**Background**
We make and sell electronic toys. Parents ask for a toy that shows children from three years how simple pictures are drawn. We need a card-reading drawing robot with a cat's face. The child puts in a picture card, and the robot names the picture aloud and draws it with a felt pen on paper laid in front of it. Our plant does injection and blow moulding, die casting, stamping, pad printing, ultrasonic welding, board assembly and packing. Outside suppliers cover turned and headed parts, wire goods, rubber, textiles, motors and cells.

**Goals**
- Draw anywhere in a field of at least 70 x 70 mm, in steps finer than 0.5 mm.
- Lift the pen at least 2 mm clear of the paper everywhere in that field.
- Tell at least 100 cards apart.
- Play for 2 hours on a charge, and recharge from a USB-C supply within 6 hours.
- Whatever carries the pen in front of the body must come off by hand, with a pull of 15 N at most, and go back without tools.

**Constraints**
- 100,000 a year, in several colours.
- Factory cost of 12 US dollars at most, with pen and without packaging.
- With the pen's carrier off and no card in place: at most 180 mm wide, 130 mm deep and 140 mm high, to fit our shelf box.
- At most 600 g, so that a small child can carry it.
- Internal supply 3.7 V nominal, rated power 5 W.
- It takes our existing felt pen, 10 mm in diameter and 90 mm long, and our existing cards, 54 x 86 x 0.5 mm. A child must be able to change both.
- Indoor use on a table. EN 71-1 and EN 62115 apply. No wire may lie where a child can pull it.

The designer's answer:

**What the drawing asks for**

The pen, its holder and the links that carry it will weigh about 27 g, so the nib presses with about 0.27 N. At a friction of 0.3 the paper drags with about 0.08 N. Drawing forces are small. Sag, play and step size are the hard part, because the pen works up to 150 mm in front of the body's axis.

**1. Two linked arms, with both motors in the body**

A single two-link arm needs a motor at its elbow. At 35 g that motor outweighs everything else out there, and its leads would run along the arm. A gantry needs rails outside the body, longer than the field, and these do not pack. I use a five-bar linkage: two driven upper arms, and two passive forearms that meet on the pen's axis. No wire leaves the body, and the toy draws with its own arms.

The shoulders stand 43 mm apart. Shoulder to elbow is 94 mm and elbow to pen 112 mm. A field of 80 x 80 mm, from 70 to 150 mm before the body's axis, then takes shoulder angles from -27.6° to 46.7°. The range is -28° to 47°.

**2. Geared steppers without encoders**

A hobby servo with a dead band of 0.5° moves the elbow in jumps of 0.8 mm, which is too coarse. A DC motor needs an encoder on each axis, which the cost aim does not favour. The 28BYJ-48 stepper has a 64:1 train and 4,096 half steps a turn, so one half step moves the elbow 0.14 mm. Where the forearms open widest in the field, at 134°, both motors together move the pen at most 0.144 / cos 67° = 0.37 mm.

The gear train has play. A spring on a tail behind each crank holds it on one flank with 10 to 17 mN·m. Paper drag takes at most 0.08 N x 94 mm / sin 134° = 10 mN·m. Together that is 27 of the motor's 34 mN·m, before pivot friction.

The crank's upper journal runs in a bearing of its own, so the gearbox bush does not carry the arm alone. Home is found by running gently against the ends of the openings in the carriage cover.

**3. Lift the whole carriage**

A lifter at the pen would bring back a motor and wires there. A tilting carriage that lifts the pen 8 mm at 70 mm lifts it 17 mm at 150 mm, and leans it by 6.5°. A carriage that slides straight up gives the same lift everywhere.

A third stepper turns an eccentric with a throw of 4.25 mm, for a stroke of 8.5 mm. The load is about 1.6 N of weight and 1.8 N from two springs. That asks at most 3.4 N x 4.25 mm = 14 mN·m, plus about 6 mN·m of friction at the cam, from the same 34 mN·m motor.

The carriage runs on two 4 mm steel pins, 79 mm apart and 1.5 mm from the cam's line. One bore is round and the other a slot, so the pins' spacing cannot bind it.

**4. Spend the lift on sag and play**

Without sag the nib goes from 8 mm above the paper to 0.5 mm below it.
- The guides have 0.1 mm of play over 32 mm. At the far edge, 138 mm ahead of the pins, this gives 0.4 mm.
- An elbow's end play of 0.1 mm, over the 11.9 mm from flange edge to boss edge, tips a forearm by 0.5°, or 0.9 mm at the pen.
- With bending and twist, I estimate 2 to 4 mm in all.

The arms are therefore solid, 10 x 5.4 mm, because they must resist twist as well as bending.

**5. Arms that pull off**

Screws need a tool. A snap needs clearance, and 0.1 mm over a 6.6 mm socket drops the pen 1.5 mm for each 100 mm of reach. I use a 6° taper that closes without play, two wedge keys against roll, and a pair of 8 x 3 mm magnets. The magnets are sealed behind 1 mm webs and pull with about 4 N. With the taper's grip, I expect release at about 6 N.

**6. A pen that stays upright**

The right forearm's tall ring is pressed on the holder's sleeve and keeps it upright. The left ring turns on the same sleeve with 0.2 mm of play. An O-ring grips the pen, which pulls out downward once the arms are off or the toy is held up.

**7. Everything stacked under the crown**

The cell lies lowest, with the lift motor in front of it, so no ballast has to fit into the 600 g. Above come the frame, the carriage, a deck with the main board, and then the card reader and keys under the dome. The crown is at 123.6 mm. The arm windows are split by the shell's seam, so cranks with their caps on are lowered in.

**8. Reading the cards**

Nine reflective sensors look at the card's hidden lower end. Seven bits give 128 codes, one bit checks them, and one sees that the card is home. The reader's mouth is 3.2 mm wide under a 2 mm slot, so a leaning card still enters.

**9. Power**

One 18650 cell holds 2.4 Ah. A linear charger at 0.6 A is cheap and loses most on a flat cell, (5 - 3.0) V x 0.6 A = 1.2 W, which its board must spread. The controller switches off the motor supply when idle.

**Making**
- Shells, deck, frame, carriage, arms and small covers: ABS, injection moulded. At this volume moulds pay, and one resin in several colours serves all. ABS also takes solvent bonding, which the caps and collars need. Walls are drafted and most bosses are cored.
- Lift cam and crank bearings: moulded acetal, because they slide.
- Guide pins: cold-headed steel with a knurled seat, nickel plated.
- Springs: coiled stainless wire.
- Base pad, cell pad and cards: die-cut.
- Four FR4 boards.
- Bought: motors, cell, speaker, magnets, O-ring, switches, connectors, clips, pen and 41 self-tapping screws.

**Assembly and service**
1. Lay the cell in the tub and screw in the charge board.
2. Fit pins, cam and lift motor to the frame, and screw the frame in. Its foam pad holds the cell down.
3. Build the carriage with motors, cranks, springs, cover and bearings. Lower it over the pins, and add springs and clips.
4. Set on the deck with the main board, add the speaker, and plug in motors, supply and speaker from above. The leads have slack for the lift.
5. Fit eyes, earpieces, keys and reader to the head. Plug in its two leads while it is held above the deck, then close it with four screws from below and stick on the base pad.
6. Push on the arms, screw and cap the elbows, and join the forearms at the pen holder.

To reach the cell, take off head and deck, swing the cranks aside, and undo the frame's screws through holes in the carriage.

**Check against the brief**
- Field 70 x 70 mm: met, 80 x 80 mm, with only 0.3° to spare at the shoulders.
- Steps under 0.5 mm: met, 0.37 mm at worst.
- Pen 2 mm clear: to be tested. I estimate 4 mm when new and about 3 mm after the plastic has crept.
- 100 cards: met, 128 codes, once printed on the cards, which the buyer has yet to allow.
- Two hours: to be tested. Two motors at 5 V x 0.2 A, with losses and electronics, take about 2.7 W, so 8.9 Wh gives about 3 h. With every load on it is 1.8 h; two hours of that need a 2.7 Ah cell.
- Recharge in 6 hours: to be tested. 2.4 Ah / 0.6 A = 4 h, plus the taper at the end, if the charge board's heat, still to be worked out, allows 0.6 A.
- Pull of 15 N at most: to be tested, about 6 N expected at each arm, 12 N for both at once, and more if a child rams it on. If that passes 15 N, the taper must be steeper. The arms go back with a push, without tools.
- Box of 180 x 130 x 140 mm: met, 158 x 111 x 125 mm with the cranks straight out.
- 600 g: met, 518 g.
- 3.7 V: met, one lithium-ion cell. 5 W: not shown, as 3.7 V x 1.35 A = 5.0 W leaves no margin on estimated losses. The controller must keep the speaker off while all three motors run.
- Pen and cards: both fit, the pen in ribs 10.1 mm across and the card in a channel of 54.6 x 1.2 mm, and cards lift out by hand. To be tested: whether a child gets enough hold on the 14 mm of pen that shows below its holder. If not, the pen tube must be shorter.
- No loose wires: met, all leads run inside the shell, whose arm windows open at most 5.8 mm above the lowered carriage.
- EN 71-1 and EN 62115: not met while a crank or upper arm can snap and shed its magnet's end. With steel cores in them, to be tested, above all that the magnets stay sealed in.
- 12 dollars: not costed, which must be done before release. Plain steppers without encoders, one main resin and the linear charger serve it.

A weak spot that I do not accept:
- Pressed down on its round head, a crank starts to yield at about 40 MPa x 33 mm³ / 49 mm = 27 N. A child can lean on it harder than that, and a head that snaps off takes along a magnet and is small enough to swallow. The upper arms hold the other two magnets and are hardly thicker. Before release each crank and each upper arm needs a steel core that ties its magnet's end to its hub or elbow even when the plastic breaks. How the core is held in the mould, and how its ends are anchored to bear EN 71-1's pull of 90 N, has still to be worked out. The model does not have these steel cores yet.

A weak spot that stays open:
- At the back of the range the bias spring's 10 mN·m only just beats about 7 mN·m of drag, so gear play may show in lines there. Pivot friction has to be worked out. If it takes the other 3 mN·m, the springs must pull harder.

A weak spot that I accept:
- Changing the cell means taking most of the toy apart.

design.py (build123d, millimetres) builds the pieces and their assembly, and ends with product, the parts list, where each made piece names the folder of its shop programs. Its other words: bodies: what moves as one, the first standing still; joins: how the copies of a body hold; joints: a tree, each at 0 in the pose drawn; holds_by: the pair that keeps a setting, or hand, or load; stops: copies that meet at the end of a range; loops: pins that close a linkage; followers: pushed along until they touch; springs: their two ends; cables: drawn only; order: each copy with the way it comes from, and how far; show: about six seconds of the product at work; comes_out: pulls right out; yearly: how many are made in a year; spec: the ratings, loads, sizes and flows of such a product; drives: what moves each axis; tools: tool points with their payload. Part 1 of 2:

FILE: design.py
"""Card-reading drawing robot: a five-bar linkage on a lifting carriage, in a cat-faced shell."""

import math
from functools import cache

from build123d import *


# ---- Shell. Shells, frame and carriage are drawn where they stand, about the body's axis.
WALL = 2.2
BODY_R = 55.2
SEAM = 55.5
LIP_H, LIP_T = 2.5, 1.0
TUB_FLOOR = 0.5
TUB_LINE = [(32.5, TUB_FLOOR), (39, 2.3), (46.7, 7.6), (51.9, 16.2), (54, 25), (54.8, 37), (BODY_R, SEAM)]
TUB_ENDS = (7, 89)  # the line's direction at each end, degrees from outward
HEAD_LINE = [(BODY_R, SEAM), (54.7, 75), (52.8, 89), (49.5, 98), (45.4, 103.8), (38, 111.2), (30, 116.5), (14, 122.1), (0, 123.6)]
HEAD_ENDS = (91, 180)
PAD_W, PAD_CORNER, PAD_T = 60, 25, 1.0
WINDOW_Y, WINDOW_Z, WINDOW_CORNER = (-24.8, 37.7), (46.8, 64.3), 2
FACE_Z, FACE_AXES, FACE_STEP = 83.3, (39.3, 24.3), 0.3
EYE_AT, EYE_TURN, EYE_TILT = (16.6, -50.8, 87), 18, 11
EYE_RING_D, EYE_D, EYE_PEG_D = 20, 12, 3
EYE_DISH, EYE_SEAT, EYE_BACK = 1.4, 2.5, 4.1  # depths under the face
BROW_AT, BROW_TILT = (0, -31.8, 115.4), 30
EAR_Y, EAR_T = -7.3, 3.2
EAR_LINE = [(28.6, 114), (34.2, 119.7), (40, 122.3), (44.3, 118.8), (45.7, 111), (46.1, 101)]
POD_Y, POD_Z = 6.3, 69.9  # the earpieces' axis
POD_LINE = [(46, 20.6), (54.5, 19.9), (59, 18.8, 2.2), (59.2, 14.9), (62, 14.7, 1.8), (62.1, 12.6), (64.8, 11.6, 2.2), (64.8, 0)]
POD_ROOM = [(45, 18.8), (54, 18.1), (57.2, 17.2), (57.4, 13.1), (60.2, 12.8), (60.4, 10.6), (63, 9.9), (63, 0)]
POD_TAB_W, POD_TAB_T, POD_TAB_DEEP, POD_TAB_Z, POD_SCREW_X = 8, 1.3, 6, 80.5, 46.5  # a channel, screwed up against a boss in the head
GRILLE_Z = 73.2
GRILLE = [(0, 1, 1.0), (2.8, 8, 1.1), (5.5, 16, 1.2), (8.3, 22, 1.4), (11.2, 24, 1.8)]  # radius, holes, diameter
PORT_Z, PORT_Y, PORT_RECESS, PORT_HOLE = 19, 51.4, (16.8, 7.6), (9.4, 3.7)  # the recess takes a USB Type-C plug's 12.4 x 6.5 grip
PINHOLE_X, PINHOLE_D = -6.8, 1.2
SHELL_SCREWS = [(s * x, y) for x, y in ((35.3, -20.5), (20.2, 39.2)) for s in (1, -1)]
TUBE_Z, TUBE_D, TUBE_BORE = 87, 7, 4.6  # the screw tubes reach high, so that the head's posts are short enough to core
SCREW_D, PILOT, BOSS_D, CLEAR_D, FLANGE_T = 2.2, 1.75, 4.4, 2.4, 2  # self-tapping screws
PILOT_DEEP = 6  # where a boss is not cored to its root

# ---- Buttons
BUTTON_Y, SMALL_BUTTON_X = -7, 22.2
BIG_BUTTON, SMALL_BUTTON_D, BUTTON_PROUD = (26.3, 24, 9), 9.2, 1.1
BUTTON_SEAT, BUTTON_FLANGE, BUTTON_PLAY, BUTTON_FLOAT = 114, 1.2, 0.2, 0.4  # the float keeps the head from pressing a switch
SWITCH_W, SWITCH_CASE, SWITCH_H, SWITCH_TRAVEL = 6, 3.5, 5, 0.25  # 6 x 6 x 5 tact switch
BOARD_T = 1.6
KEY_BOARD_Z = 107  # its upper face
KEY_BOARD, KEY_SCREWS = (-28, 28, -22.5, 7.5), [(x, y) for x in (-19, 19) for y in (-19, 4)]
KEY_LEAD, LEAD_PITCH = (0, -19.5), 3.6
BUTTON_SPOTS = [(0, BUTTON_Y), (-SMALL_BUTTON_X, BUTTON_Y), (SMALL_BUTTON_X, BUTTON_Y)]

# ---- Card and reader. The reader's pieces have y up from the card's lower edge and z forward from its middle.
CARD_W, CARD_L, CARD_T, CARD_CORNER = 54, 86, 0.5, 3
CARD_Y, CARD_Z = 17.7, 100
SLOT_L, SLOT_W, SLOT_THROAT = 58.6, 6, 2
SLOT_ARC_Z, SLOT_ARC_R = 51.5, 70  # the crown's curve along the slot
READER_X, READER_Y, CARD_GAP = 29.5, (-11, 8.7), 1.2
READER_SCREWS, READER_PINS, READER_LUG = [(-24.5, -7), (24.5, -7)], [(-17, -4), (17, -4)], (33.5, -2)
GUIDE_BACK, MASK_T, SENSOR_BOARD_Z = 1.6, 1.2, 3.4
FUNNEL_L, FUNNEL_HALF = 2.2, 1.6  # the reader's mouth is wider than the slot's throat
SENSORS, SENSOR_PITCH, SENSOR_Y = 9, 5.6, 4.5
SENSOR_LEAD = (-11, -8)

# ---- Deck, main board, charge board, speaker and cell
DECK_Z, DECK_T, TRAY, TRAY_WALL, TRAY_TOP = 71.5, 1.8, (-31.9, 31.9, -34, 33.9), 1.4, 85.5
TOWER_D, TOWER_T, LEAD_NOTCH = 9.6, 1.6, 8.5
MAIN_Z, MAIN_BOARD = 75.5, (-31.5, 31.5, -30, 33.5)  # its lower face; parts and sockets look up
MAIN_SCREWS = [(x, y) for x in (-27.5, 27.5) for y in (-26, 29.5)]
MOTOR_SOCKETS = [(-16, 28.5), (0, 28.5), (16, 28.5)]
POWER_SOCKET, SPEAKER_SOCKET, KEY_SOCKET, SENSOR_SOCKET = (26, 19.5), (-26, 19.5), (-10, -25.5), (10, -25.5)
CHARGE_Z, CHARGE_BOARD, CHARGE_TONGUE = 15.8, (-14.5, 14.5, 22, 46.5), (5.7, 50)
CHARGE_SCREWS = [(-11, 25.5), (11, 25.5)]
CELL_SOCKET, OUTLET_SOCKET = (9, 33), (-9.5, 33)
USB_W, USB_H, USB_L = 8.94, 3.2, 6.8  # USB Type-C receptacle
SPEAKER_D, SPEAKER_Y, SPEAKER_T = 28, 47.5, 2.5
RAIL_X, RAIL_Z = (10.5, 15.6), (62, 78)
CLAMP_Z, CLAMP_SCREWS = 83, [(-11.5, 41.8), (11.5, 41.8)]
CELL_D, CELL_L, CELL_Y, CELL_Z = 18.4, 68, 8, 13.2  # 18650 with its protection board
FOAM = (40, 12, 4)

FRAME_Z, FRAME_T, FRAME_BORE, LEDGE_R = 25, 2, 49.8, 52.6
FRAME_SCREWS = [(s * x, y) for x, y in ((21, -38), (38, 22)) for s in (1, -1)]
DRIVER_D = 5  # the way through carriage and cover to the frame's screws
LIFT_Y, LIFT_Z = -17, 29.5  # the lift motor's face and shaft
CAM_R, CAM_W = 9, 5
CAM_PEG_D, CAM_PEG_R, CAM_PEG_L = 2.4, 6.3, 3.5  # the lift's home stop
LIFT_UP, LIFT_DOWN = 2.5, 6  # the nib goes from 8 over the paper to 0.5 under it; the arms' sag and play take 2 to 4 of that height
GUIDES, GUIDE_D, GUIDE_Z = [(-39.5, -12), (39.5, -12)], 4, (21, 80)  # in line with the cam; from the pin's head to its clip
GUIDE_HEAD, GUIDE_SEAT, GUIDE_TIP = (7, 1.5), (4.2, 9), 2.5
CLIP_D, CLIP_GROOVE, CLIP_T = 7, 3.2, 0.6  # DIN 6799
BUSH_D, BUSH_LAND, BUSH_Z = 7.4, 2.5, (37, 69)  # from the foot of the carriage's bush to the top of the cover's
SPRING_D, SPRING_WIRE, SPRING_FREE, SPRING_COILS = 5.4, 0.35, 20, 13
LEAD_CLIP = (40.5, 4)
DRUM_R, DRUM_WALL, DRUM_Z, DRUM_NOTCH = 49, 1.8, (42, 54.5), (26, 29)
COVER_Z, COVER_OPENING, COVER_SCREWS = 62.5, (-14.9, 33.4), [(-14, -37), (14, -37), (0, 22)]
MOTOR_D, MOTOR_H, MOTOR_OFFSET, MOTOR_EARS, MOTOR_PLATE = 28, 19, 8, 35, 0.8  # 28BYJ-48
MOTOR_BOX, SHAFT_D, SHAFT_FLATS, SHAFT_Z = (14.6, 17), 5, 3, (4, 10)
MOTOR_Z, MOTOR_EAR_HOLE, MOTOR_PILOT, CRUSH = 52.5, 4.2, 2.05, 0.1
BEARING_T, BEARING_H, BEARING_HOLES, BEARING_FLOAT = 1.8, 3.2, [(14.5, -5), (14.5, 5)], 0.4  # the cranks' upper bearings

# ---- A spring on each crank's tail keeps its gear train on one flank with 10 to 17 mN m
TAIL_R, TAIL_W, TAIL_T, HOOK_PEG_D, HOOK_Z, ANCHORS = 10, 3.6, 1.6, 2, 56.9, [(-4.5, -34.5), (4.5, -34.5)]
BIAS_D, BIAS_WIRE, BIAS_COILS, BIAS_FREE = 4.4, 0.4, 58, 31.5

# ---- Linkage. An arm's x runs out along its crank from the shoulder, and z = 0 is the middle of its thickness.
SHOULDER_X, SHOULDER_Y, ARM_Z = 21.5, 19.5, 58.5
LEFT_POSE, RIGHT_POSE, SHOULDER_RANGE = 2.5, 5.5, (-28, 47)  # degrees forward from straight sideways
ARM_W, ARM_T, CRANK_T = 10, 5.4, 5  # solid, for stiffness in twist
RUNNING, RING_PLAY = 0.1, 0.2  # across the greased pivots and guides, and across the pen's ring
END_PLAY, ARM_GAP = 0.1, 0.03  # along each pivot, and the part of it that lies between the stacked bosses
JOURNAL_D, CRANK_FLOAT = 8, 0.5
COLLAR_X, COLLAR_L, COLLAR_STEP, COLLAR_D, COLLAR_NECK = 51.3, 13.2, 7.5, 18.6, 15.8
SOCKET_D, SOCKET_L, SOCKET_TAPER, NOSE_GAP, COUPLING_WEB = 15.8, 6.6, 6, 0.2, 1  # the taper, in degrees, seats while the nose is clear
KEY_W, KEY_L, KEY_R, KEY_TAPER, LUG_L = 2.4, 5.4, 8.2, 5, 2  # two wedge keys; the lower has a lug through the collar
KNOB_D, KNOB_NOSE, KNOB_L = 13.4, 12.2, 4.9
MAGNET_D, MAGNET_T = 8, 3  # sealed in behind the webs, where they pull 4 N
BEND_R, ELBOW_X, ELBOW_Y = 20, 80, 49
ELBOW_D, ELBOW_EDGE, ELBOW_CAP_D, BLEND = 15.8, 0.7, 10.4, 1
PIVOT_D, SLEEVE_D, ELBOW_WEB, ELBOW_FLANGE, ELBOW_CAP_T = 5.4, 8.4, 2.1, 8, 1.3
FOREARM_L = 112
RING_D, RING_BORE, RING_LEDGE = 21.2, 17.4, 1.5
HOLDER_D, HOLDER_FLANGE_T, HOLDER_BOTTOM, HOLDER_TOP = (18.6, 14.6), 2.1, -38.5, 52
SPIGOT_D, SPIGOT_TOP, SLEEVE_TAPER = 14.8, 6, 0.55  # degrees, on the holder's sleeve and on all that fits it
PEN_D, PEN_L, NIB_Z = 10, 90, -53
GRIP_CORD, GRIP_BORE, GLAND_DEEP, VENT_W = 1.5, 12.5, 2.2, 1.2  # the O-ring that holds the pen, and the air's way past it
PRESS, PLASTIC_PRESS, BOND = 0.06, 0.1, 0.03  # interference under a knurl and between two mouldings; the gap of a solvent-bonded seat

LEVEL = ARM_T + ARM_GAP
CRANK_FACE, ARM_FACE = COLLAR_X + SOCKET_L - NOSE_GAP - COUPLING_WEB, COLLAR_X + SOCKET_L + COUPLING_WEB
HOLDER_SEAT, HOLDER_FOOT = -LEVEL - ARM_T / 2, 1.5 * ARM_T + END_PLAY
POST_Z = TUBE_Z + TOWER_T
COVER_TOP = COVER_Z + FLANGE_T
CAM_THROW = (LIFT_UP + LIFT_DOWN) / 2
SPRING_L = GUIDE_Z[1] - BUSH_Z[1]
MOTOR_SCREWS = [(s * SHOULDER_X + e * MOTOR_EARS / 2, SHOULDER_Y - MOTOR_OFFSET) for s in (-1, 1) for e in (-1, 1)]
LIFT_SCREWS = [(e * MOTOR_EARS / 2, LIFT_Z - MOTOR_OFFSET) for e in (-1, 1)]
SHOULDERS = [(-SHOULDER_X, SHOULDER_Y), (SHOULDER_X, SHOULDER_Y)]
BEARING_SCREWS = [(s * (SHOULDER_X - x), SHOULDER_Y + y) for s in (-1, 1) for x, y in BEARING_HOLES]
CAM_Y = LIFT_Y + SHAFT_Z[0] + CAM_W / 2
CAM_TOP = LIFT_Z + CAM_R + CAM_THROW - LIFT_UP
CAM_POSE = round(math.degrees(math.acos(1 - LIFT_UP / CAM_THROW)), 1)  # from its top
GRIP_Z = SPIGOT_TOP - GLAND_DEEP + GRIP_CORD / 2
READER = Pos(0, CARD_Y, CARD_Z) * Rot(90, 0, 0)
EYES = [Pos(s * EYE_AT[0], *EYE_AT[1:]) * Rot(0, 0, s * EYE_TURN) * Rot(90 - EYE_TILT, 0, 0) for s in (-1, 1)]
ORIGIN = [(0, 0)]
CUT = Mode.SUBTRACT


# ---- Features that many pieces share


def outline(points, on=Plane.XZ):
    """A closed sketch through points; a third number rounds that corner."""
    with BuildSketch(on) as sketch:
        with BuildLine():
            Polyline(*[p[:2] for p in points], close=True)
        make_face()
        for p in points:
            if len(p) > 2:
                fillet(sketch.vertices().sort_by_distance((*p[:2], 0))[0], p[2])
    return sketch.sketch


def peg(spots, d, z0, z1, draft=0.5, mode=Mode.ADD, on=Plane.XY):
    """Round bosses or holes, d across at z0, that narrow toward z1 by the draft (or widen, if it is negative)."""
    h = abs(z1 - z0)
    radii = (d / 2, d / 2 - h * math.tan(math.radians(draft)))[:: 1 if z1 > z0 else -1]
    with Locations(*[on.location * Pos(x, y, (z0 + z1) / 2) for x, y in spots]):
        return Cone(*radii, h, mode=mode) if draft else Cylinder(d / 2, h, mode=mode)


def rib(x0, x1, y0, y1, z0, z1, draft=0.6, r=0, mode=Mode.ADD, on=Plane.XY):
    """A rib or pocket with these sides at z0 and corners of radius r."""
    ends = []
    for z, less in ((z0, 0), (z1, abs(z1 - z0) * math.tan(math.radians(draft)))):
        with BuildSketch(on.offset(z)) as end, Locations(((x0 + x1) / 2, (y0 + y1) / 2)):
            size = abs(x1 - x0) - 2 * less, abs(y1 - y0) - 2 * less
            RectangleRounded(*size, r - less) if r else Rectangle(*size)
        ends.append(end.sketch)
    return loft(ends, ruled=True, mode=mode)


def web(a, b, z0, z1):
    """A rib from a to b in plan, thinnest at z0."""
    along = Vector(b) - Vector(a)
    rib(0, along.length, -0.5, 0.5, z0, z1, -0.5, on=Plane((*a, 0), along, (0, 0, 1)))


def flatted_bore(z0, z1):
    """The seat for a 28BYJ-48's shaft, with its lead-in at z0. Four crush ribs bear on the flats."""
    with BuildSketch(Plane.XY.offset(z0)) as bore:
        Circle(SHAFT_D / 2 + 0.03)
        Rectangle(2 * SHAFT_D, SHAFT_FLATS + 0.06, mode=Mode.INTERSECT)
        with GridLocations(2.4, SHAFT_FLATS - 2 * CRUSH + 1, 2, 2):
            Circle(0.5, mode=CUT)
    extrude(bore.sketch, z1 - z0, mode=CUT)
    with BuildSketch(Plane.XY.offset(z0)) as mouth:
        Circle(SHAFT_D / 2 + 0.25)
        Rectangle(2 * SHAFT_D, SHAFT_FLATS + 0.5, mode=Mode.INTERSECT)
    extrude(mouth.sketch, 0.6, taper=33, mode=CUT)


def guide_bores(z0, z1):
    """A round bore on one guide pin and a slot on the other, so that their spacing cannot bind. Each bears on a land at z0 and is relieved from there to z1."""
    land, (x, y) = z0 + math.copysign(BUSH_LAND, z1 - z0), GUIDES[1]
    for start, end, draft in ((z0, land, 0), (land, z1, -4)):
        r = (GUIDE_D + RUNNING) / 2
        peg(GUIDES[:1], 2 * r, start, end, draft, CUT)
        rib(x - r - 0.3, x + r + 0.3, y - r, y + r, start, end, draft, r - 0.05, CUT)


def tube_d(z):
    """The tub's screw tubes at height z."""
    return TUBE_D + 2 * (TUBE_Z - z) * math.tan(math.radians(0.5))


@cache
def skin(name, inset=0.0):
    """The solid body of the "head" or the "tub", less inset all round; it runs past the seam if it is inset."""
    points, ends = (HEAD_LINE, HEAD_ENDS) if name == "head" else (TUB_LINE, TUB_ENDS)
    ways = [Vector(1, 0).rotate(Axis.Z, a) for a in ends]
    line = Edge.make_spline([Vector(p) for p in points], ways)
    moved = [Vector(p) + line.tangent_at(Vector(p)).rotate(Axis.Z, 90) * inset for p in points]
    past = 1 if inset else 0
    with BuildPart() as body:
        with BuildSketch(Plane.XZ):
            with BuildLine():
                if name == "head":
                    moved[-1] = Vector(0, moved[-1].Y)
                    Polyline(moved[-1], (0, SEAM - past), *[(moved[0].X + 0.02, SEAM - past)] * past, moved[0])
                else:
                    Polyline(moved[-1], *[(moved[-1].X + 0.02, SEAM + past)] * past, (0, SEAM + past), (0, moved[0].Y), moved[0])
                Spline(*moved, tangents=ways)
            make_face()
        revolve()
    return body.part.rotate(Axis.Z, 52)


@cache
def windows():
    """The two arm windows, widest at the seam."""
    (y0, y1), (z0, z1), r = WINDOW_Y, WINDOW_Z, WINDOW_CORNER
    shape = [(y0, z0, r), (y1, z0, r), (y1 + 0.2, SEAM), (y1, z1, r), (y0, z1, r), (y0 - 0.2, SEAM)]
    with BuildPart() as tool:
        extrude(outline(shape, Plane.YZ.offset(30)), 50, dir=(1, 0, 0))
        mirror(about=Plane.YZ)
    return tool.part


# ---- Head


@cache
def button_holes():
    with BuildPart() as tool:
        w, l, r = BIG_BUTTON
        more = BUTTON_PLAY
        rib(-w / 2 - more, w / 2 + more, BUTTON_Y - l / 2 - more, BUTTON_Y + l / 2 + more, 125, BUTTON_SEAT - 1, -0.6, r + more)
        peg(BUTTON_SPOTS[1:], SMALL_BUTTON_D + 2 * more, 125, BUTTON_SEAT - 1, -0.6)
        for place in button_places():  # keyways
            rib(-6.5, -4, -0.85, 0.85, BUTTON_SEAT - 1, BUTTON_SEAT + 2.5, on=Plane(place))
    return tool.part


def button_places():
    """The small buttons' places, each with its x pointing away from the body's axis."""
    return [Pos(x, y) * Rot(0, 0, math.degrees(math.atan2(y, x))) for x, y in BUTTON_SPOTS[1:]]


@cache
def card_slot():
    """The slot: a bevelled mouth that follows the crown, and a throat under it."""
    foot = CARD_Z + READER_Y[1] - 1
    with BuildPart() as tool:
        half, throat, top = SLOT_W / 2, SLOT_THROAT / 2, SLOT_ARC_Z + SLOT_ARC_R
        bevel = [(-half - 1.2, top + 2), (half + 1.2, top + 2), (throat, top - 3.4), (-throat, top - 3.4)]
        revolve(outline([(CARD_Y + y, z) for y, z in bevel], Plane.YZ), Axis((0, 0, SLOT_ARC_Z), (0, 1, 0)))
        x, inner = SLOT_L / 2, CARD_W / 2 + 0.4
        extrude(outline([(-inner, 110), (inner, 110), (x, 115), (x + 0.3, 126), (-x - 0.3, 126), (-x, 115)]), 30, both=True, mode=Mode.INTERSECT)
        rib(-inner, inner, CARD_Y - throat, CARD_Y + throat, foot, 124, -0.6)
    return tool.part


@cache
def eye_seats():
    """Dished seats and peg holes; their walls lean enough to draw straight forward."""
    r, hole = EYE_RING_D / 2, EYE_PEG_D / 2 + 0.05
    with BuildPart() as seat:
        revolve(outline([(0, 1), (r + 1.05, 1), (r - 0.5, -EYE_SEAT), (hole + 0.7, -EYE_SEAT), (hole, -EYE_BACK), (hole - 0.1, -EYE_BACK - 0.2), (0, -EYE_BACK - 0.2)]))
    return [place * seat.part for place in EYES]


@cache
def grille_holes():
    with BuildPart() as tool:
        for radius, count, d in GRILLE:
            turns = [2 * math.pi * k / count for k in range(count)]
            peg([(radius * math.sin(t), GRILLE_Z + radius * math.cos(t)) for t in turns], d, -57, -50.5, 0.6, on=Plane.XZ)
    return tool.part


@cache
def tab_notches():
    """Where the earpieces' tabs pass the wall."""
    with BuildPart() as tool:
        for s in (1, -1):
            rib(s * 50, s * 79, POD_Y - POD_TAB_W / 2 - 0.5, POD_Y + POD_TAB_W / 2 + 0.5, SEAM, POD_TAB_Z + 0.2)
    return tool.part


@cache
def head_room(inset=WALL):
    """The room in the head, with a flat behind each eye."""
    with BuildPart() as room:
        add(skin("head", inset))
        for place in EYES:
            peg(ORIGIN, 28, -EYE_BACK + WALL - inset, 3, 0, CUT, Plane(place))
    return room.part


@cache
def ear():
    with BuildPart() as fin:
        with BuildSketch(Plane.XZ.offset(-EAR_Y)):
            with BuildLine():
                Spline(*EAR_LINE)
                Polyline(EAR_LINE[-1], (EAR_LINE[0][0], EAR_LINE[-1][1]), EAR_LINE[0])
            make_face()
        extrude(amount=EAR_T, both=True)
        rib(20, 55, EAR_Y - EAR_T / 2, EAR_Y + EAR_T / 2, 100, 124, 0.9, mode=Mode.INTERSECT)
        fillet(fin.edges().sort_by(SortBy.LENGTH)[-2:], 1.0)
    return fin.part


@cache
def head_fittings():
    """Bosses, button guides and slot walls that hang from the dome. Every boss is cored to the dome, so that the outside does not sink"""
    top = 124
    lugs = [(s * READER_LUG[0], CARD_Y - READER_LUG[1]) for s in (1, -1)]
    pods = [(s * POD_SCREW_X, POD_Y) for s in (1, -1)]
    bosses = [(SHELL_SCREWS, POST_Z), (KEY_SCREWS, KEY_BOARD_Z), (lugs, CARD_Z), (pods, POD_TAB_Z)]
    with BuildPart() as fittings:
        for spots, z in bosses:
            peg(spots, BOSS_D, z, top, -0.5)
        for spots, z in ((SHELL_SCREWS, POST_Z + 3), (pods, POD_TAB_Z + 0.4)):
            for x, y in spots:
                web((x, y), (1.3 * x, 1.3 * y), z, top)
        w, l, r = BIG_BUTTON
        rib(-w / 2 - 1.5, w / 2 + 1.5, BUTTON_Y - l / 2 - 1.5, BUTTON_Y + l / 2 + 1.5, BUTTON_SEAT, top, -0.6, r + 1.5)
        peg(BUTTON_SPOTS[1:], SMALL_BUTTON_D + 3, BUTTON_SEAT, top, -0.6)
        rib(-READER_X, READER_X, CARD_Y - 2.6, CARD_Y + 2.6, CARD_Z + READER_Y[1] + 0.2, top, -0.6)
        for spots, z in bosses:
            peg(spots, PILOT, z, top, mode=CUT)
        add(skin("head", WALL / 2), mode=Mode.INTERSECT)
    return fittings.part


@cache
def make_head():
    with BuildPart() as face:
        with BuildSketch(Plane.XZ.offset(25)), Locations((0, FACE_Z)):
            Ellipse(*FACE_AXES)
        extrude(amount=35)
        add(skin("head", -FACE_STEP), mode=Mode.INTERSECT)
    with BuildPart() as brow:
        revolve(outline([(0, -1), (5.6, -1), (4.4, 0.6, 0.8), (3.2, 0.7), (2.4, 1.8, 0.8), (0, 1.9)]))
    with BuildPart() as head:
        add(skin("head"))
        add([face.part, Pos(BROW_AT) * Rot(BROW_TILT, 0, 0) * brow.part, ear(), ear().mirror(Plane.YZ)])
        add(head_room(), mode=CUT)
        peg(ORIGIN, 2 * (BODY_R - WALL + LIP_T + 0.1), SEAM, SEAM + LIP_H + 0.2, 2, CUT)  # rebate for the tub's lip
        add(windows(), mode=CUT)
        add(tab_notches(), mode=CUT)
        add(head_fittings())
        add(button_holes(), mode=CUT)
        add(card_slot(), mode=CUT)
        add(grille_holes(), mode=CUT)
        add(eye_seats(), mode=CUT)
    return head.part


@cache
def make_right_earpiece():
    def stepped(line, bottom):
        with BuildPart() as body:
            on = Plane((0, POD_Y, POD_Z))
            revolve(outline([*line, (line[0][0], 0)], on), Axis(on.origin, (1, 0, 0)), 180)
            extrude(outline([*line[:-1], *[(x, -y, *r) for x, y, *r in line[-2::-1]]], on), POD_Z - bottom, dir=(0, 0, -1))
        return body.part

    z = WINDOW_Z[1]
    with BuildPart() as pod:
        add(stepped(POD_LINE, z - 1))
        add(stepped(POD_ROOM, z - 2), mode=CUT)
        extrude(outline([(44, z - 3), (66, z - 3), (66, z + 0.2), (44, z - 0.05)]), 40, both=True, mode=CUT)
        with BuildPart(mode=Mode.PRIVATE) as floor:
            extrude(outline([(44, z - 0.05), (66, z + 0.2), (66, z + 1.85), (44, z + 1.6)]), 40, both=True)
            add(stepped(POD_LINE, z - 1), mode=Mode.INTERSECT)
        add(floor.part)
        add(skin("head", -0.05), mode=CUT)
        rib(POD_Y - POD_TAB_W / 2, POD_Y + POD_TAB_W / 2, POD_TAB_Z - POD_TAB_T, POD_TAB_Z, POD_SCREW_X - 3.5, POD_ROOM[-1][0] + 0.2, -0.5, on=Plane.YZ)
        for s in (1, -1):
            edge = POD_Y + s * POD_TAB_W / 2
            rib(edge - s * 1.1, edge, POD_TAB_Z - POD_TAB_DEEP, POD_TAB_Z, POD_SCREW_X - 3.5, POD_ROOM[-1][0] + 0.2, -0.5, on=Plane.YZ)
        peg([(POD_SCREW_X, POD_Y)], CLEAR_D, POD_TAB_Z - 2, POD_TAB_Z + 1, 0, CUT)
    return pod.part


def make_left_earpiece():
    with BuildPart() as pod:
        add(make_right_earpiece())
        mirror(about=Plane.YZ, mode=Mode.REPLACE)
    return pod.part


def make_eye_ring():
    r, hole, pupil = EYE_RING_D / 2, EYE_PEG_D / 2 + 0.1, EYE_D / 2 + 0.05
    with BuildPart() as ring:
        revolve(outline([(hole, -EYE_SEAT), (r - 0.65, -EYE_SEAT), (r + 0.05, -0.9), (r - 0.1, -0.25, 0.4), (r - 1.6, -0.15, 2), (pupil + 0.1, -0.9), (pupil, -EYE_DISH), (hole, -EYE_DISH)]))
    return ring.part


def make_eye(staked=True):
    """The pupil, whose peg is staked over inside the head."""
    head_d, head_t = 5, 1
    with BuildPart() as eye:
        with BuildSketch(Plane.XZ):
            with BuildLine():
                Polyline((0, 0.4), (0, -EYE_DISH), (EYE_D / 2, -EYE_DISH), (EYE_D / 2 - 0.05, -0.6))
                TangentArc((0, 0.4), (EYE_D / 2 - 0.05, -0.6), tangent=(1, 0))
            make_face()
        revolve()
        peg(ORIGIN, EYE_PEG_D, -EYE_DISH, -EYE_BACK - (0 if staked else head_t * (head_d / EYE_PEG_D) ** 2), 0)
        if staked:
            peg(ORIGIN, head_d, -EYE_BACK, -EYE_BACK - head_t, 0)
    return eye.part


def button(w, l, r, crown, key=False):
    """A hollow cap whose top follows the crown, with a flange under the head and a stem on the switch."""
    shoulder = BUTTON_SEAT - BUTTON_FLOAT
    bottom = shoulder - BUTTON_FLANGE

    def prism(more, z0, z1, draft):
        if r:
            return rib(-w / 2 - more, w / 2 + more, -l / 2 - more, l / 2 + more, z0, z1, draft, r + more)
        return peg(ORIGIN, w + 2 * more, z0, z1, draft)

    with BuildPart() as room:
        prism(-1.4, bottom - 1, 126, 0.6)
        add(crown * skin("head", 1.8 - BUTTON_PROUD), mode=Mode.INTERSECT)
        peg(ORIGIN, 3, KEY_BOARD_Z + SWITCH_H - 1, 126, -0.6, CUT)
    with BuildPart() as cap:
        prism(0.1, shoulder, 126, 0.6)
        add(crown * skin("head", -BUTTON_PROUD), mode=Mode.INTERSECT)
        fillet(cap.edges().filter_by(lambda e: e.bounding_box().min.Z > BUTTON_SEAT + 1), 0.7)
        prism(1.2, bottom, shoulder, 1)
        if key:
            rib(-w / 2 - 1.1, -w / 2 + 0.5, -0.6, 0.6, shoulder, shoulder + 2.2)
        add(room.part, mode=CUT)
        peg(ORIGIN, 3, bottom, KEY_BOARD_Z + SWITCH_H)
    return cap.part


def make_large_button():
    return button(*BIG_BUTTON, Pos(0, -BUTTON_Y))


def make_small_button():
    return button(SMALL_BUTTON_D, SMALL_BUTTON_D, 0, Pos(-math.hypot(SMALL_BUTTON_X, BUTTON_Y), 0), key=True)


def make_card():
    with BuildPart() as card:
        with BuildSketch(), Locations((0, CARD_L / 2)):
            RectangleRounded(CARD_W, CARD_L, CARD_CORNER)
        extrude(amount=CARD_T / 2, both=True)
    return card.part


def funnel(side):
    """The lead-in at the reader's mouth, on the front (1) or rear (-1) face of the card's channel."""
    y = READER_Y[1]
    shape = [(y - FUNNEL_L, 0), (y - FUNNEL_L, CARD_GAP / 2), (y, FUNNEL_HALF), (y + 1, FUNNEL_HALF), (y + 1, 0)]
    extrude(outline([(u, side * v) for u, v in shape], Plane.YZ), CARD_W / 2 + 0.3, both=True, mode=CUT)


def make_card_guide():
    """The rear half of the reader: the card's channel, its floor, and forked lugs under the head"""
    (y0, y1), face, back = READER_Y, CARD_GAP / 2, -CARD_GAP / 2 - GUIDE_BACK
    with BuildPart() as guide:
        rib(-READER_X, READER_X, y0, y1, back, face, 1)
        half = CARD_W / 2 + 0.3
        channel = [(-half, 0), (half, 0), (half, y1 - 2), (half + 0.8, y1 + 0.5), (-half - 0.8, y1 + 0.5), (-half, y1 - 2)]
        extrude(outline(channel, Plane.XY.offset(-face)), 2, dir=(0, 0, 1), mode=CUT)
        funnel(-1)
        peg(READER_SCREWS, BOSS_D + 0.4, back, back - 4.5)
        peg(READER_SCREWS, PILOT, face, face - PILOT_DEEP, mode=CUT)
        peg(READER_PINS, 2, face, face + MASK_T, 3)
        x, z = READER_LUG
        for s in (1, -1):
            rib(s * (READER_X - 1), s * (x + 3.5), -FLANGE_T, 0, back, face)
            rib(s * (READER_X - 1), s * (x + 3.5), -FLANGE_T, 0, back, z - 3)
            rib(s * (x - CLEAR_D / 2), s * (x + CLEAR_D / 2), -3, 1, z + CLEAR_D / 2, z - 4, -0.6, mode=CUT)
    return guide.part


def sensor_spots():
    return [((k - (SENSORS - 1) / 2) * SENSOR_PITCH, SENSOR_Y) for k in range(SENSORS)]


def make_sensor_mask():
    """The front half of the reader: a window for each sensor, and the seat of their board"""
    (y0, y1), face = READER_Y, CARD_GAP / 2
    with BuildPart() as mask:
        rib(-READER_X, READER_X, y0, y1, face, face + MASK_T, 1)
        rib(-27.7, 27.7, y1 - 1.7, y1 - 0.03, face + MASK_T, FUNNEL_HALF + 1, 1)
        funnel(1)
        peg(READER_SCREWS, 5.4, face + MASK_T, SENSOR_BOARD_Z, 1)
        for s in (1, -1):
            rib(s * 26.5, s * 27.7, -2, y1 - 0.5, face + MASK_T, SENSOR_BOARD_Z, 1)
        for x, y in sensor_spots():
            rib(x - 2, x + 2, y - 1.8, y + 1.8, 0, 2, -1, 0.5, CUT)
        peg(READER_SCREWS, CLEAR_D, 0, 4, 0, CUT)
        peg(READER_PINS, 2.1, 0, 4, 0, CUT)
    return mask.part


# ---- Deck


@cache
def tower_rooms():
    """Where the tub's tubes stand in the deck. The front pair opens into the tray, close by the main board."""
    with BuildPart() as tool:
        peg(SHELL_SCREWS, TUBE_D + 0.15, TUBE_Z, DECK_Z - 1, -1)
        for x, y in SHELL_SCREWS[:2]:
            rib(x, math.copysign(TRAY[1] - 0.5, x), y - 2.9, y + 2.9, TUBE_Z, DECK_Z - 1, -1)
    return tool.part


@cache
def speaker_seat():
    """The speaker's way down its rails."""
    r, y0, y1 = SPEAKER_D / 2 + 0.05, SPEAKER_Y - SPEAKER_T - 0.05, SPEAKER_Y + 0.05
    with BuildPart() as tool:
        rib(-r, r, y0, y1, RAIL_Z[0] + 1, POST_Z, -0.5)
        with BuildSketch(Plane.XZ.offset(-y0 + 1)):
            with Locations((0, GRILLE_Z)):
                Circle(r)
            with Locations((0, GRILLE_Z + r)):
                Rectangle(4 * r, 2 * r)
        extrude(amount=-SPEAKER_T - 2, mode=Mode.INTERSECT)
        for s in (1, -1):  # the rails are cored beside the speaker's rests
            rib(s * (RAIL_X[0] + TRAY_WALL), s * r, y0, y1, RAIL_Z[0] + 1, GRILLE_Z + 1, -0.5)
    return tool.part


@cache
def make_deck():
    """A tray over the carriage. It carries main board and speaker, and keeps slack leads from all that moves. The shell screws clamp its towers"""
    (x0, x1, y0, y1), floor, t = TRAY, DECK_Z + DECK_T, TRAY_WALL
    back, front = SPEAKER_Y - SPEAKER_T - t, SPEAKER_Y + t
    with BuildPart() as deck:
        rib(x0 - t, x1 + t, y0 - t, y1 + t, DECK_Z, TRAY_TOP, 0.5, 2.4 + t)
        rib(-SHELL_SCREWS[2][0], SHELL_SCREWS[2][0], y1, back + 0.5, DECK_Z, floor, 1)
        peg(SHELL_SCREWS, TOWER_D, POST_Z, DECK_Z, -1)
        rib(x0, x1, y0, y1, floor, POST_Z, -0.5, 2.4, CUT)
        rib(-LEAD_NOTCH, LEAD_NOTCH, y1 - 0.3, front, DECK_Z, POST_Z, -1, mode=CUT)  # open at the rear, so that no plug is threaded
        peg(SHELL_SCREWS, BOSS_D + 2.1, POST_Z, POST_Z + 1.5, 1)
        peg(SHELL_SCREWS, BOSS_D + 0.15, POST_Z, POST_Z + 1.5, -8, CUT)  # sockets for the head's posts
        peg(MAIN_SCREWS, BOSS_D + 0.4, floor, MAIN_Z, 1)
        peg(MAIN_SCREWS, BOSS_D, DECK_Z, MAIN_Z - PILOT_DEEP, 1)
        peg(CLAMP_SCREWS, BOSS_D, CLAMP_Z, DECK_Z, -0.5)
        for s in (1, -1):
            for end in RAIL_Z:
                rib(s * RAIL_X[0], s * RAIL_X[1], back, front, DECK_Z, end)
        add([tower_rooms(), speaker_seat()], mode=CUT)
        peg(SHELL_SCREWS, CLEAR_D, TUBE_Z, POST_Z, 0, CUT)
        peg(MAIN_SCREWS, PILOT, MAIN_Z, MAIN_Z - PILOT_DEEP, mode=CUT)
        peg(CLAMP_SCREWS, PILOT, CLAMP_Z, floor, mode=CUT)
    return deck.part


def make_speaker_clamp():
    """A yoke on the speaker's rim. It also shuts the deck's notch behind the leads"""
    chord = math.sqrt((SPEAKER_D / 2) ** 2 - (CLAMP_Z - GRILLE_Z) ** 2)
    x, front = CLAMP_SCREWS[1][0] + 2.8, CLAMP_SCREWS[1][1] - 2.6
    half = [(x, front, 1), (x, SPEAKER_Y + 0.7, 1), (chord, SPEAKER_Y + 0.7), (chord, SPEAKER_Y - SPEAKER_T - 0.05)]
    with BuildPart() as clamp:
        extrude(outline([*half, *[(-x, *rest) for x, *rest in half[::-1]]], Plane.XY.offset(CLAMP_Z)), FLANGE_T, dir=(0, 0, 1))
        peg(CLAMP_SCREWS, CLEAR_D, CLAMP_Z, CLAMP_Z + FLANGE_T, 0, CUT)
    return clamp.part


# ---- Tub and frame


@cache
def screw_wells():
    with BuildPart() as tool:
        peg(SHELL_SCREWS, TUBE_BORE, TUBE_Z - FLANGE_T, -1, -0.5)
    return tool.part


@cache
def port():
    """The recess, the USB Type-C opening and the lamp's pinhole."""
    with BuildPart() as tool:
        (w, h), z = PORT_RECESS, PORT_Z + 0.6
        rib(-w / 2, w / 2, z - h / 2, z + h / 2, -PORT_Y, -58, -2, 1, on=Plane.XZ)
        w, h = PORT_HOLE
        rib(-w / 2, w / 2, PORT_Z - h / 2, PORT_Z + h / 2, -CHARGE_TONGUE[1], -PORT_Y, -1, h / 2 - 0.3, on=Plane.XZ)
        peg([(PINHOLE_X, PORT_Z)], PINHOLE_D, -CHARGE_TONGUE[1], -PORT_Y, 0, on=Plane.XZ)
    return tool.part


@cache
def tub_room(inset=WALL):
    """The room in the tub, with a flat behind the port."""
    y = CHARGE_TONGUE[1] + 0.1 + WALL - inset
    with BuildPart() as room:
        add(skin("tub", inset))
        rib(-10.5, 10.5, y, 58, PORT_Z + 5.5, 10, -0.6, mode=CUT)
        rib(-CHARGE_TONGUE[0] - 0.4, CHARGE_TONGUE[0] + 0.4, 44, y + 0.03, PORT_Z + 5.5, CHARGE_Z)
    return room.part


@cache
def tub_fittings():
    """Screw tubes, bosses and the cell's cradle"""
    with BuildPart() as fittings:
        peg(SHELL_SCREWS, tube_d(SEAM), SEAM, 0, -0.5)
        for spots, z in ((FRAME_SCREWS, FRAME_Z), (CHARGE_SCREWS, CHARGE_Z)):
            peg(spots, BOSS_D, z, 0, -0.5)
            peg(spots, PILOT, z, 0, mode=CUT)
        for x, y in SHELL_SCREWS:
            web((1.06 * x, 1.06 * y), (1.4 * x, 1.4 * y), FRAME_Z, 0)
        for x, y in FRAME_SCREWS:
            web((1.03 * x, 1.03 * y), (1.4 * x, 1.4 * y), FRAME_Z, 0)
        for s in (1, -1):
            rib(s * 19.4, s * 20.6, CELL_Y - 11, CELL_Y + 11, CELL_Z - 1, 0, -0.6)
            rib(s * (CELL_L / 2 + 0.5), s * (CELL_L / 2 + 1.7), CELL_Y - 5, CELL_Y + 5, CELL_Z - 1, 0, -0.6)
            rib(s * 8.4, s * 9.6, 39, 45, CHARGE_Z, 0, -0.6)
        peg([(CELL_Y, CELL_Z)], CELL_D + 0.05, -25, 25, 0, CUT, Plane.YZ)
        add(skin("tub", WALL / 2), mode=Mode.INTERSECT)
        peg(SHELL_SCREWS, tube_d(SEAM), SEAM, TUBE_Z)
        chamfer(fittings.edges().group_by(Axis.Z)[-1], 0.5)
    return fittings.part


@cache
def make_tub():
    r = BODY_R - WALL
    with BuildPart() as tub:
        add(skin("tub"))
        peg(ORIGIN, 2 * (r + LIP_T), SEAM, SEAM + LIP_H, 2)
        add(tub_room(), mode=CUT)
        peg(ORIGIN, 2 * (r + 0.03), SEAM + 0.5, SEAM + LIP_H, -1, CUT)
        add(windows(), mode=CUT)
        add(tub_fittings())
        add([screw_wells(), port()], mode=CUT)
        peg(SHELL_SCREWS, CLEAR_D, TUBE_Z, TUBE_Z - FLANGE_T, 0, CUT)
        rib(-PAD_W / 2 - 0.2, PAD_W / 2 + 0.2, -PAD_W / 2 - 0.2, PAD_W / 2 + 0.2, PAD_T, 0, -3, PAD_CORNER + 0.2, CUT)
    return tub.part


def make_base_pad():
    with BuildPart() as pad:
        with BuildSketch():
            RectangleRounded(PAD_W, PAD_W, PAD_CORNER)
        extrude(amount=PAD_T)
    return pad.part


def make_cell_pad():
    with BuildPart() as pad:
        with BuildSketch():
            RectangleRounded(*FOAM[:2], 1)
        extrude(amount=FOAM[2])
    return pad.part


@cache
def make_frame():
    """A cup whose rim is the ledge in the windows. It carries the lift motor and the guide pins"""
    floor, top = FRAME_Z + FRAME_T, WINDOW_Z[0]
    inner, low = FRAME_BORE - 0.3, LIFT_SCREWS[0][1] - 3
    with BuildPart() as frame:
        revolve(outline([(0, FRAME_Z), (inner + 1.5, FRAME_Z, 1.5), (FRAME_BORE + 1.5, top - 2), (LEDGE_R, top - 2), (LEDGE_R - 0.05, top), (FRAME_BORE, top), (inner, floor, 0.6), (0, floor)]))
        rib(-20.5, 20.5, LIFT_Y, LIFT_Y + 2, FRAME_Z, LIFT_Z)  # the lift motor's wall
        for x, z in LIFT_SCREWS:
            rib(x - 2.8, x + 2.8, LIFT_Y, LIFT_Y + 9, FRAME_Z, low, 0.6)
        rib(-20.5, 20.5, LIFT_Y, LIFT_Y + 2, FRAME_Z, low)
        rib(-21.5, 21.5, LIFT_Y - 4, LIFT_Y, FRAME_Z, floor, 0, mode=CUT)
        rib(-15, 15, LIFT_Y - MOTOR_H - 2, LIFT_Y - 1, FRAME_Z, floor, 0, mode=CUT)
        rib(-CAM_R - CAM_THROW - 0.6, CAM_R + CAM_THROW + 0.6, LIFT_Y + 2, CAM_Y + CAM_W / 2 + 0.5, FRAME_Z, floor, 0, mode=CUT)  # a slot that keeps the cam on its shaft
        rib(-2.5, 2.5, CAM_Y, LIFT_Y + SHAFT_Z[1] + 0.8, FRAME_Z, floor, 0, mode=CUT)
        rib(2, CAM_PEG_R + CAM_PEG_D / 2 + 0.7, LIFT_Y - 1, LIFT_Y + 3, LIFT_Z - CAM_PEG_D - 0.6, LIFT_Z + 1, -1, mode=CUT)  # room for the cam's peg at the bottom of the stroke
        rib(-15, 15, 28, 47, FRAME_Z, floor, 0, 3, CUT)  # cable way
        peg([(0, LIFT_Z)], 9.1, -LIFT_Y + 1, -LIFT_Y - 3, 0, CUT, Plane.XZ)
        peg(LIFT_SCREWS, MOTOR_PILOT, -LIFT_Y + 1, -LIFT_Y - 8, 0.5, CUT, Plane.XZ)
        boss, seat = BUSH_Z[0] - LIFT_DOWN - 0.5, GUIDE_SEAT[0]
        peg(GUIDES, 2 * seat, boss, floor, -0.6)
        peg(GUIDES, 2 * seat, FRAME_Z, GUIDE_Z[0])
        peg(GUIDES, seat - PRESS, boss, GUIDE_Z[0], 0, CUT)
        peg(GUIDES, seat + 0.6, GUIDE_Z[0], GUIDE_Z[0] + 0.5, 35, CUT)
        peg(SHELL_SCREWS, tube_d(FRAME_Z) + 0.4, FRAME_Z, floor, 0, CUT)
        peg(FRAME_SCREWS, CLEAR_D, FRAME_Z, floor, 0, CUT)
    return frame.part


def make_lift_cam():
    """An eccentric on the lift motor's shaft. At the top of the stroke its peg lands on the motor's wall"""
    r = CAM_PEG_D / 2
    with BuildPart() as cam:
        peg([(0, CAM_THROW)], 2 * CAM_R, 0, CAM_W, 0)
        chamfer(cam.edges().filter_by(GeomType.CIRCLE).sort_by(Axis.Z)[-1], 0.3)
        peg([(0, CAM_THROW)], 2 * CAM_R - 3.6, 1.8, CAM_W, -1, CUT)
        peg(ORIGIN, SHAFT_D + 3.4, 1.8, CAM_W, 1)
        peg([(math.sqrt(CAM_PEG_R**2 - r**2), r)], CAM_PEG_D, 0, -CAM_PEG_L)
        flatted_bore(0, CAM_W)
    return cam.part


def guide_pin_side():
    """Head, knurled seat, shank and tip, from the head's bearing face"""
    top, r, (head_d, head_t), (seat_d, seat_l) = GUIDE_Z[1] - GUIDE_Z[0] + GUIDE_TIP, GUIDE_D / 2, GUIDE_HEAD, GUIDE_SEAT
    return [(0, -head_t), (head_d / 2, -head_t, 0.5), (head_d / 2, 0, 0.3), (seat_d / 2, 0, 0.2), (seat_d / 2, seat_l), (r, seat_l + 0.3), (r, top - 0.7), (r - 0.4, top), (0, top)]


def make_guide_pin():
    z = GUIDE_Z[1] - GUIDE_Z[0]
    with BuildPart() as pin:
        revolve(outline(guide_pin_side()))
        revolve(outline([(CLIP_GROOVE / 2, z), (GUIDE_D, z), (GUIDE_D, z + CLIP_T + 0.05), (CLIP_GROOVE / 2, z + CLIP_T + 0.05)]), mode=CUT)
    return pin.part


def make_spring():
    with BuildPart() as spring:
        peg(ORIGIN, SPRING_D, 0, SPRING_L, 0)
        peg(ORIGIN, SPRING_D - 2 * SPRING_WIRE, 0, SPRING_L, 0, CUT)
    return spring.part

def make_bias_spring():
    with BuildPart() as spring:
        peg(ORIGIN, BIAS_D, 0, BIAS_L, 0)
        peg(ORIGIN, BIAS_D - 2 * BIAS_WIRE, 0, BIAS_L, 0, CUT)
    return spring.part


# ---- Carriage


@cache
def make_carriage():
    """The drum in the windows. The shoulder motors hang through its floor"""
    (z0, z1), (notch_x, notch_y) = DRUM_Z, DRUM_NOTCH
    floor, seat = z0 + FLANGE_T, MOTOR_Z - MOTOR_PLATE
    with BuildPart() as room:
        peg(ORIGIN, 2 * (DRUM_R - DRUM_WALL), floor, z1, -0.6)
        rib(-notch_x - DRUM_WALL, notch_x + DRUM_WALL, notch_y - DRUM_WALL, 60, floor, z1, 0.6, 4, CUT)
    with BuildPart() as drum:
        peg(ORIGIN, 2 * DRUM_R, z0, z1, 0.9)
        rib(-notch_x, notch_x, notch_y, 60, z0, z1, -0.6, 2.2, CUT)  # way for cables, rear posts and speaker
        add(room.part, mode=CUT)
        peg(MOTOR_SCREWS, 5.4, seat, floor, -0.6)
        peg(MOTOR_SCREWS, MOTOR_EAR_HOLE - 0.2, seat, MOTOR_Z - 0.2, 3)  # spigots in the motors' ears
        peg(MOTOR_SCREWS, MOTOR_PILOT, MOTOR_Z, z0 + 1.4, mode=CUT)
        peg(COVER_SCREWS, BOSS_D, COVER_Z, floor, -0.6)
        peg(ANCHORS, BOSS_D, HOOK_Z - BIAS_WIRE / 2, floor, -0.6)  # the bias springs' posts, whose pegs the cover shuts
        peg(ANCHORS, HOOK_PEG_D, HOOK_Z - BIAS_WIRE / 2, COVER_Z - 0.2)
        peg(ANCHORS, BOSS_D / 2, z0, HOOK_Z - FLANGE_T, mode=CUT)
        peg(GUIDES, BUSH_D, z0, BUSH_Z[0])
        guide_bores(BUSH_Z[0], floor)
        for x in [s * LEAD_CLIP[0] + e * 1.8 for s in (1, -1) for e in (1, -1)]:  # fins that pinch the motors' leads
            rib(x - 0.65, x + 0.65, LEAD_CLIP[1] - 2, LEAD_CLIP[1] + 2, z0, z0 - 5.5)
        rib(-7, 7, CAM_Y - 3.5, CAM_Y + 3.5, z0, CAM_TOP, 1, 1.5)  # the pad that rides on the cam
        rib(-5.3, 5.3, CAM_Y - 1.8, CAM_Y + 1.8, floor, CAM_TOP + FLANGE_T, 1, 0.6, CUT)
        for x, y in SHOULDERS:
            y -= MOTOR_OFFSET
            peg([(x, y)], MOTOR_D + 0.3, z0, floor, -1, CUT)
            rib(x - MOTOR_BOX[0] / 2 - 0.4, x + MOTOR_BOX[0] / 2 + 0.4, y - MOTOR_BOX[1] - 0.5, y, z0, floor, -1, mode=CUT)
        peg(SHELL_SCREWS[:2], tube_d(z0) + 1.4, z0, floor, -1, CUT)
        peg(FRAME_SCREWS, DRIVER_D, z0, floor, -1, CUT)
        for x, y in COVER_SCREWS[:2]:  # ribs that carry the cam's push to the wall
            for y0, y1 in ((-math.sqrt(DRUM_R**2 - x**2) + 1.2, y), (y, CAM_Y + 3)):
                web((x, y0), (x, y1), z1 - 1, floor)
        rib(-DRUM_R + 1.6, DRUM_R - 1.6, CAM_Y + 2.4, CAM_Y + 3.6, z1 - 4, floor, -0.5)
        peg(COVER_SCREWS, PILOT, COVER_Z, COVER_Z - PILOT_DEEP, mode=CUT)
        peg(COVER_SCREWS, BOSS_D / 2, z0, COVER_Z - PILOT_DEEP - FLANGE_T, mode=CUT)
    return drum.part


@cache
def make_carriage_cover():
    """It carries the cranks' upper bearings; the front ends of its openings are the arms' home stops, met before a collar reaches the shell"""
    top, (notch_x, notch_y) = COVER_TOP, DRUM_NOTCH
    low = HOOK_Z + BIAS_D / 2 + 0.4
    with BuildPart() as cover:
        peg(ORIGIN, 2 * DRUM_R, top, DRUM_Z[1], 0.6)
        peg(ORIGIN, 2 * (DRUM_R - DRUM_WALL), COVER_Z, DRUM_Z[1], -0.6, CUT)
        rib(-60, 60, *COVER_OPENING, COVER_Z, DRUM_Z[1], -0.6, mode=CUT)
        rib(-notch_x, notch_x, notch_y, 60, top, DRUM_Z[1], -0.6, 2.2, CUT)
        peg(SHOULDERS, JOURNAL_D + 1.4, top, COVER_Z, -5, CUT)
        peg(BEARING_SCREWS, BOSS_D, COVER_Z, low, 1)
        peg(BEARING_SCREWS, PILOT, top, low, 0, CUT)
        peg(COVER_SCREWS, BOSS_D + 2.8, COVER_Z, COVER_Z - 1.5, 1)
        peg(COVER_SCREWS, BOSS_D + 0.1, COVER_Z, COVER_Z - 1.5, -6, CUT)  # sockets for the carriage's posts
        peg(COVER_SCREWS, CLEAR_D, COVER_Z, top, 0, CUT)
        peg(SHELL_SCREWS[:2], tube_d(COVER_Z) + 1.4, top, COVER_Z, -1, CUT)
        peg(GUIDES, BUSH_D, top, BUSH_Z[1])
        guide_bores(BUSH_Z[1], COVER_Z)
        peg(FRAME_SCREWS, DRIVER_D, top, COVER_Z, -1, CUT)
    return cover.part


def make_crank_bearing():
    """It finds its place on the crank's journal, in line with the motor's shaft, and is screwed down there through wide holes"""
    r, (x, y) = JOURNAL_D / 2 + 2, BEARING_HOLES[1]
    with BuildPart() as bearing:
        extrude(outline([(0, -r), (x + 3.2, -y - 3.6, 2.5), (x + 3.2, y + 3.6, 2.5), (0, r)], Plane.XY), BEARING_T)
        peg(ORIGIN, 2 * r + 0.4, 0, BEARING_H, 1)
        peg(ORIGIN, JOURNAL_D + RUNNING, 0, BEARING_H, 0, CUT)
        peg(ORIGIN, JOURNAL_D + RUNNING, 0.8, 0, -30, CUT)
        peg(BEARING_HOLES, SCREW_D + 2 * BEARING_FLOAT, 0, BEARING_T, 0, CUT)
    return bearing.part


# ---- Arms


def bar(x0, x1, t=ARM_T):
    """A straight arm along x with fully rounded sides."""
    with BuildSketch(Plane.YZ.offset(x0)) as section:
        SlotOverall(ARM_W, t)
    extrude(section.sketch, x1 - x0)


def disc(at, d, z0, z1, soft=0):
    """A joint's boss, widest at z = 0, with broken edges. soft: 1 rounds its upper edge, -1 its lower."""
    lean, side = math.tan(math.radians(0.6)), []
    for z, way in ((z0, -1), (z1, 1)):
        r, edge = d / 2 - abs(z) * lean, ELBOW_EDGE
        corner = [(r, z - way * edge / 3, edge), (r - 1.5 * edge, z)] if way == soft else [(r, z - way * 0.25), (r - 0.25, z)]
        side.append([*corner, (0, z)][::way])
    revolve(outline([*side[0], (d / 2, 0), *side[1]], Plane((*at, 0), (1, 0, 0), (0, -1, 0))), Axis((*at, 0), (0, 0, 1)))


def blend(at, d, along):
    """Where a bar leaves its boss, it flares into it."""
    on = Plane((*at, 0), Vector(0, 0, 1).cross(along.normalized()), along.normalized())
    root, ends = math.sqrt((d / 2) ** 2 - (ARM_W / 2 + BLEND) ** 2), []
    for out, flare in ((0, 1), (1, 0.35), (2.5, -0.1)):
        with BuildSketch(on.offset(root + out * BLEND)) as section:
            SlotOverall(ARM_W + 2 * BLEND * flare - 0.1, ARM_T - 0.2)
        ends.append(section.sketch)
    loft(ends)


def clock_wedges(on, z, way, mode=Mode.ADD):
    """Two wedges in a bonded seat, from its floor at z, and their notches in the knob. They meet without play, so that the arm is bonded level"""
    for s in (1, -1):
        rib(-1.1, 1.1, s * 5.1, s * 7.1, z, z + way * 3, 6, mode=mode, on=on)


def knob(face, way):
    """A coupling's round head, whose face at x = face looks along way. It holds a magnet."""
    back = face - way * KNOB_L
    side = [(face, 0), (face, KNOB_NOSE / 2 - 0.3), (face - way * 0.3, KNOB_NOSE / 2), (back + way * 0.3, KNOB_D / 2), (back, 0)]
    revolve(outline(side, Plane.XY), Axis.X)
    peg(ORIGIN, MAGNET_D + 0.05, face, face - way * MAGNET_T, 0, CUT, Plane.YZ)
    clock_wedges(Plane.YZ, face, -way, CUT)


def knob_seat(floor, mouth):
    """The side of a knob's bonded seat, from its mouth to its floor."""
    way = math.copysign(1, mouth - floor)
    return [(KNOB_D / 2 + BOND + 0.15, mouth), (KNOB_D / 2 + BOND, floor + way * (KNOB_L - 0.3)), (KNOB_NOSE / 2 + BOND - 0.02, floor), (0, floor)]


@cache
def make_crank():
    seat, tip, top = MOTOR_Z + SHAFT_Z[0] - ARM_Z, MOTOR_Z + SHAFT_Z[1] - ARM_Z, COVER_TOP + BEARING_H + 0.5 - ARM_Z
    tail, roof = HOOK_Z - BIAS_WIRE / 2 - ARM_Z, COVER_Z - ARM_Z
    with BuildPart() as crank:
        bar(0, CRANK_FACE - KNOB_L + 1, CRANK_T)
        disc((0, 0), ARM_W + 1, tail - TAIL_T, roof - CRANK_FLOAT)
        peg(ORIGIN, JOURNAL_D, top, top - 3.2, 0)
        peg(ORIGIN, JOURNAL_D, top - 3.2, 0, -2)
        chamfer(crank.edges().sort_by(Axis.Z)[-1], 0.4)
        rib(-TAIL_R - TAIL_W / 2, 0, -TAIL_W / 2, TAIL_W / 2, tail, tail - TAIL_T, 1, TAIL_W / 2 - 0.1)  # the bias spring's tail
        peg([(-TAIL_R, 0)], HOOK_PEG_D, tail, roof - CRANK_FLOAT / 2)
        rib(-1.4, 1.4, -1.4, 1.4, 0, KNOB_D / 2, 1, on=Plane.XZ)  # the gate's tab
        knob(CRANK_FACE, 1)
        peg(ORIGIN, SHAFT_D + 0.6, seat, tail - TAIL_T, -10, CUT)
        flatted_bore(seat, tip)
        peg(ORIGIN, SHAFT_D + 0.2, tip, top, -1, CUT)
    return crank.part


def pivot_d(z):
    """The elbow's post, z past the face of the upper arm."""
    return PIVOT_D - 2 * z * math.tan(math.radians(0.5))


@cache
def upper_arm(side):
    """side: 1 right, -1 left. The elbow's post points down on the right and up on the left."""
    start, up, half = COLLAR_X + COLLAR_L, -side, ARM_T / 2
    elbow, centre = Vector(ELBOW_X, -side * ELBOW_Y), Vector(start, -side * BEND_R)
    reach = elbow - centre
    bend = 90 + math.degrees(math.atan2(ELBOW_Y - BEND_R, reach.X) - math.acos(BEND_R / reach.length))
    leave = centre + Vector(0, side * BEND_R).rotate(Axis.Z, -side * bend)
    with BuildLine() as path:
        Line((ARM_FACE + KNOB_L - 1, 0), (start, 0))
        TangentArc((start, 0), leave, tangent=(1, 0))
        Line(leave, elbow)
    with BuildPart() as arm:
        with BuildSketch(Plane.YZ.offset(ARM_FACE + KNOB_L - 1)):
            SlotOverall(ARM_W, ARM_T)
        sweep(path=path.line)
        at = [(elbow.X, elbow.Y)]
        blend(at[0], ELBOW_D, leave - elbow)
        disc(at[0], ELBOW_D, -half, half, -up)
        knob(ARM_FACE, -1)
        floor, top = up * (half - 3), up * (half + ELBOW_WEB + END_PLAY)
        peg(at, ELBOW_D - 4.4, up * half, floor, 1, CUT)
        peg(at, pivot_d(-3), floor, top)  # the screw bottoms on it, and leaves the forearm its end play
        peg(at, PILOT, top, top - up * PILOT_DEEP, mode=CUT)
    return arm.part


def make_right_upper_arm():
    return upper_arm(1)


def make_left_upper_arm():
    return upper_arm(-1)


def sleeve_r(z):
    """The outside of the holder top's sleeve, z above the middle of the upper arms."""
    return RING_BORE / 2 - (HOLDER_FOOT - z) * math.tan(math.radians(SLEEVE_TAPER))


def spigot_r(z):
    """The pen tube's spigot, which is bonded inside that sleeve."""
    return SPIGOT_D / 2 - (z - HOLDER_SEAT) * math.tan(math.radians(SLEEVE_TAPER))


@cache
def forearm(side):
    """From the elbow at the origin to the pen's ring. The right one has the tall ring, which is pressed on the holder's sleeve; the left ring turns on it."""
    up, half, ring = -side, ARM_T / 2, [(FOREARM_L, 0)]
    top = half + (LEVEL if side > 0 else 0)
    with BuildPart() as arm:
        bar(0, FOREARM_L)
        blend((0, 0), ELBOW_D, Vector(1, 0))
        blend(ring[0], RING_D, Vector(-1, 0))
        disc((0, 0), ELBOW_D, -half, half, up)
        disc(ring[0], RING_D, -half, top)
        end = -up * 2 * half
        peg(ORIGIN, SLEEVE_D, -up * half, end, 1)
        peg(ORIGIN, pivot_d(ARM_GAP - half) + RUNNING, end, up * half, mode=CUT)
        peg(ORIGIN, PIVOT_D + 0.7, end, end + up * 0.4, 45, CUT)
        peg(ORIGIN, ELBOW_CAP_D, up * half, up * (half - ELBOW_CAP_T), 0, CUT)
        peg(ORIGIN, ELBOW_FLANGE + 0.6, up * half, up * (ELBOW_WEB - half), mode=CUT)
        bore = 2 * sleeve_r(up * LEVEL + top) + (-PLASTIC_PRESS if side > 0 else RING_PLAY)
        peg(ring, bore, top, -half + (RING_LEDGE if side > 0 else 0), SLEEVE_TAPER, CUT)
        if side > 0:  # a lead-in, and a ledge that lies between the sleeve's end and the pen tube's flange
            peg(ring, bore + 0.6, top, top - 0.6, 30, CUT)
            peg(ring, SPIGOT_D + 0.6, -half, 0, 8, CUT)
    return arm.part
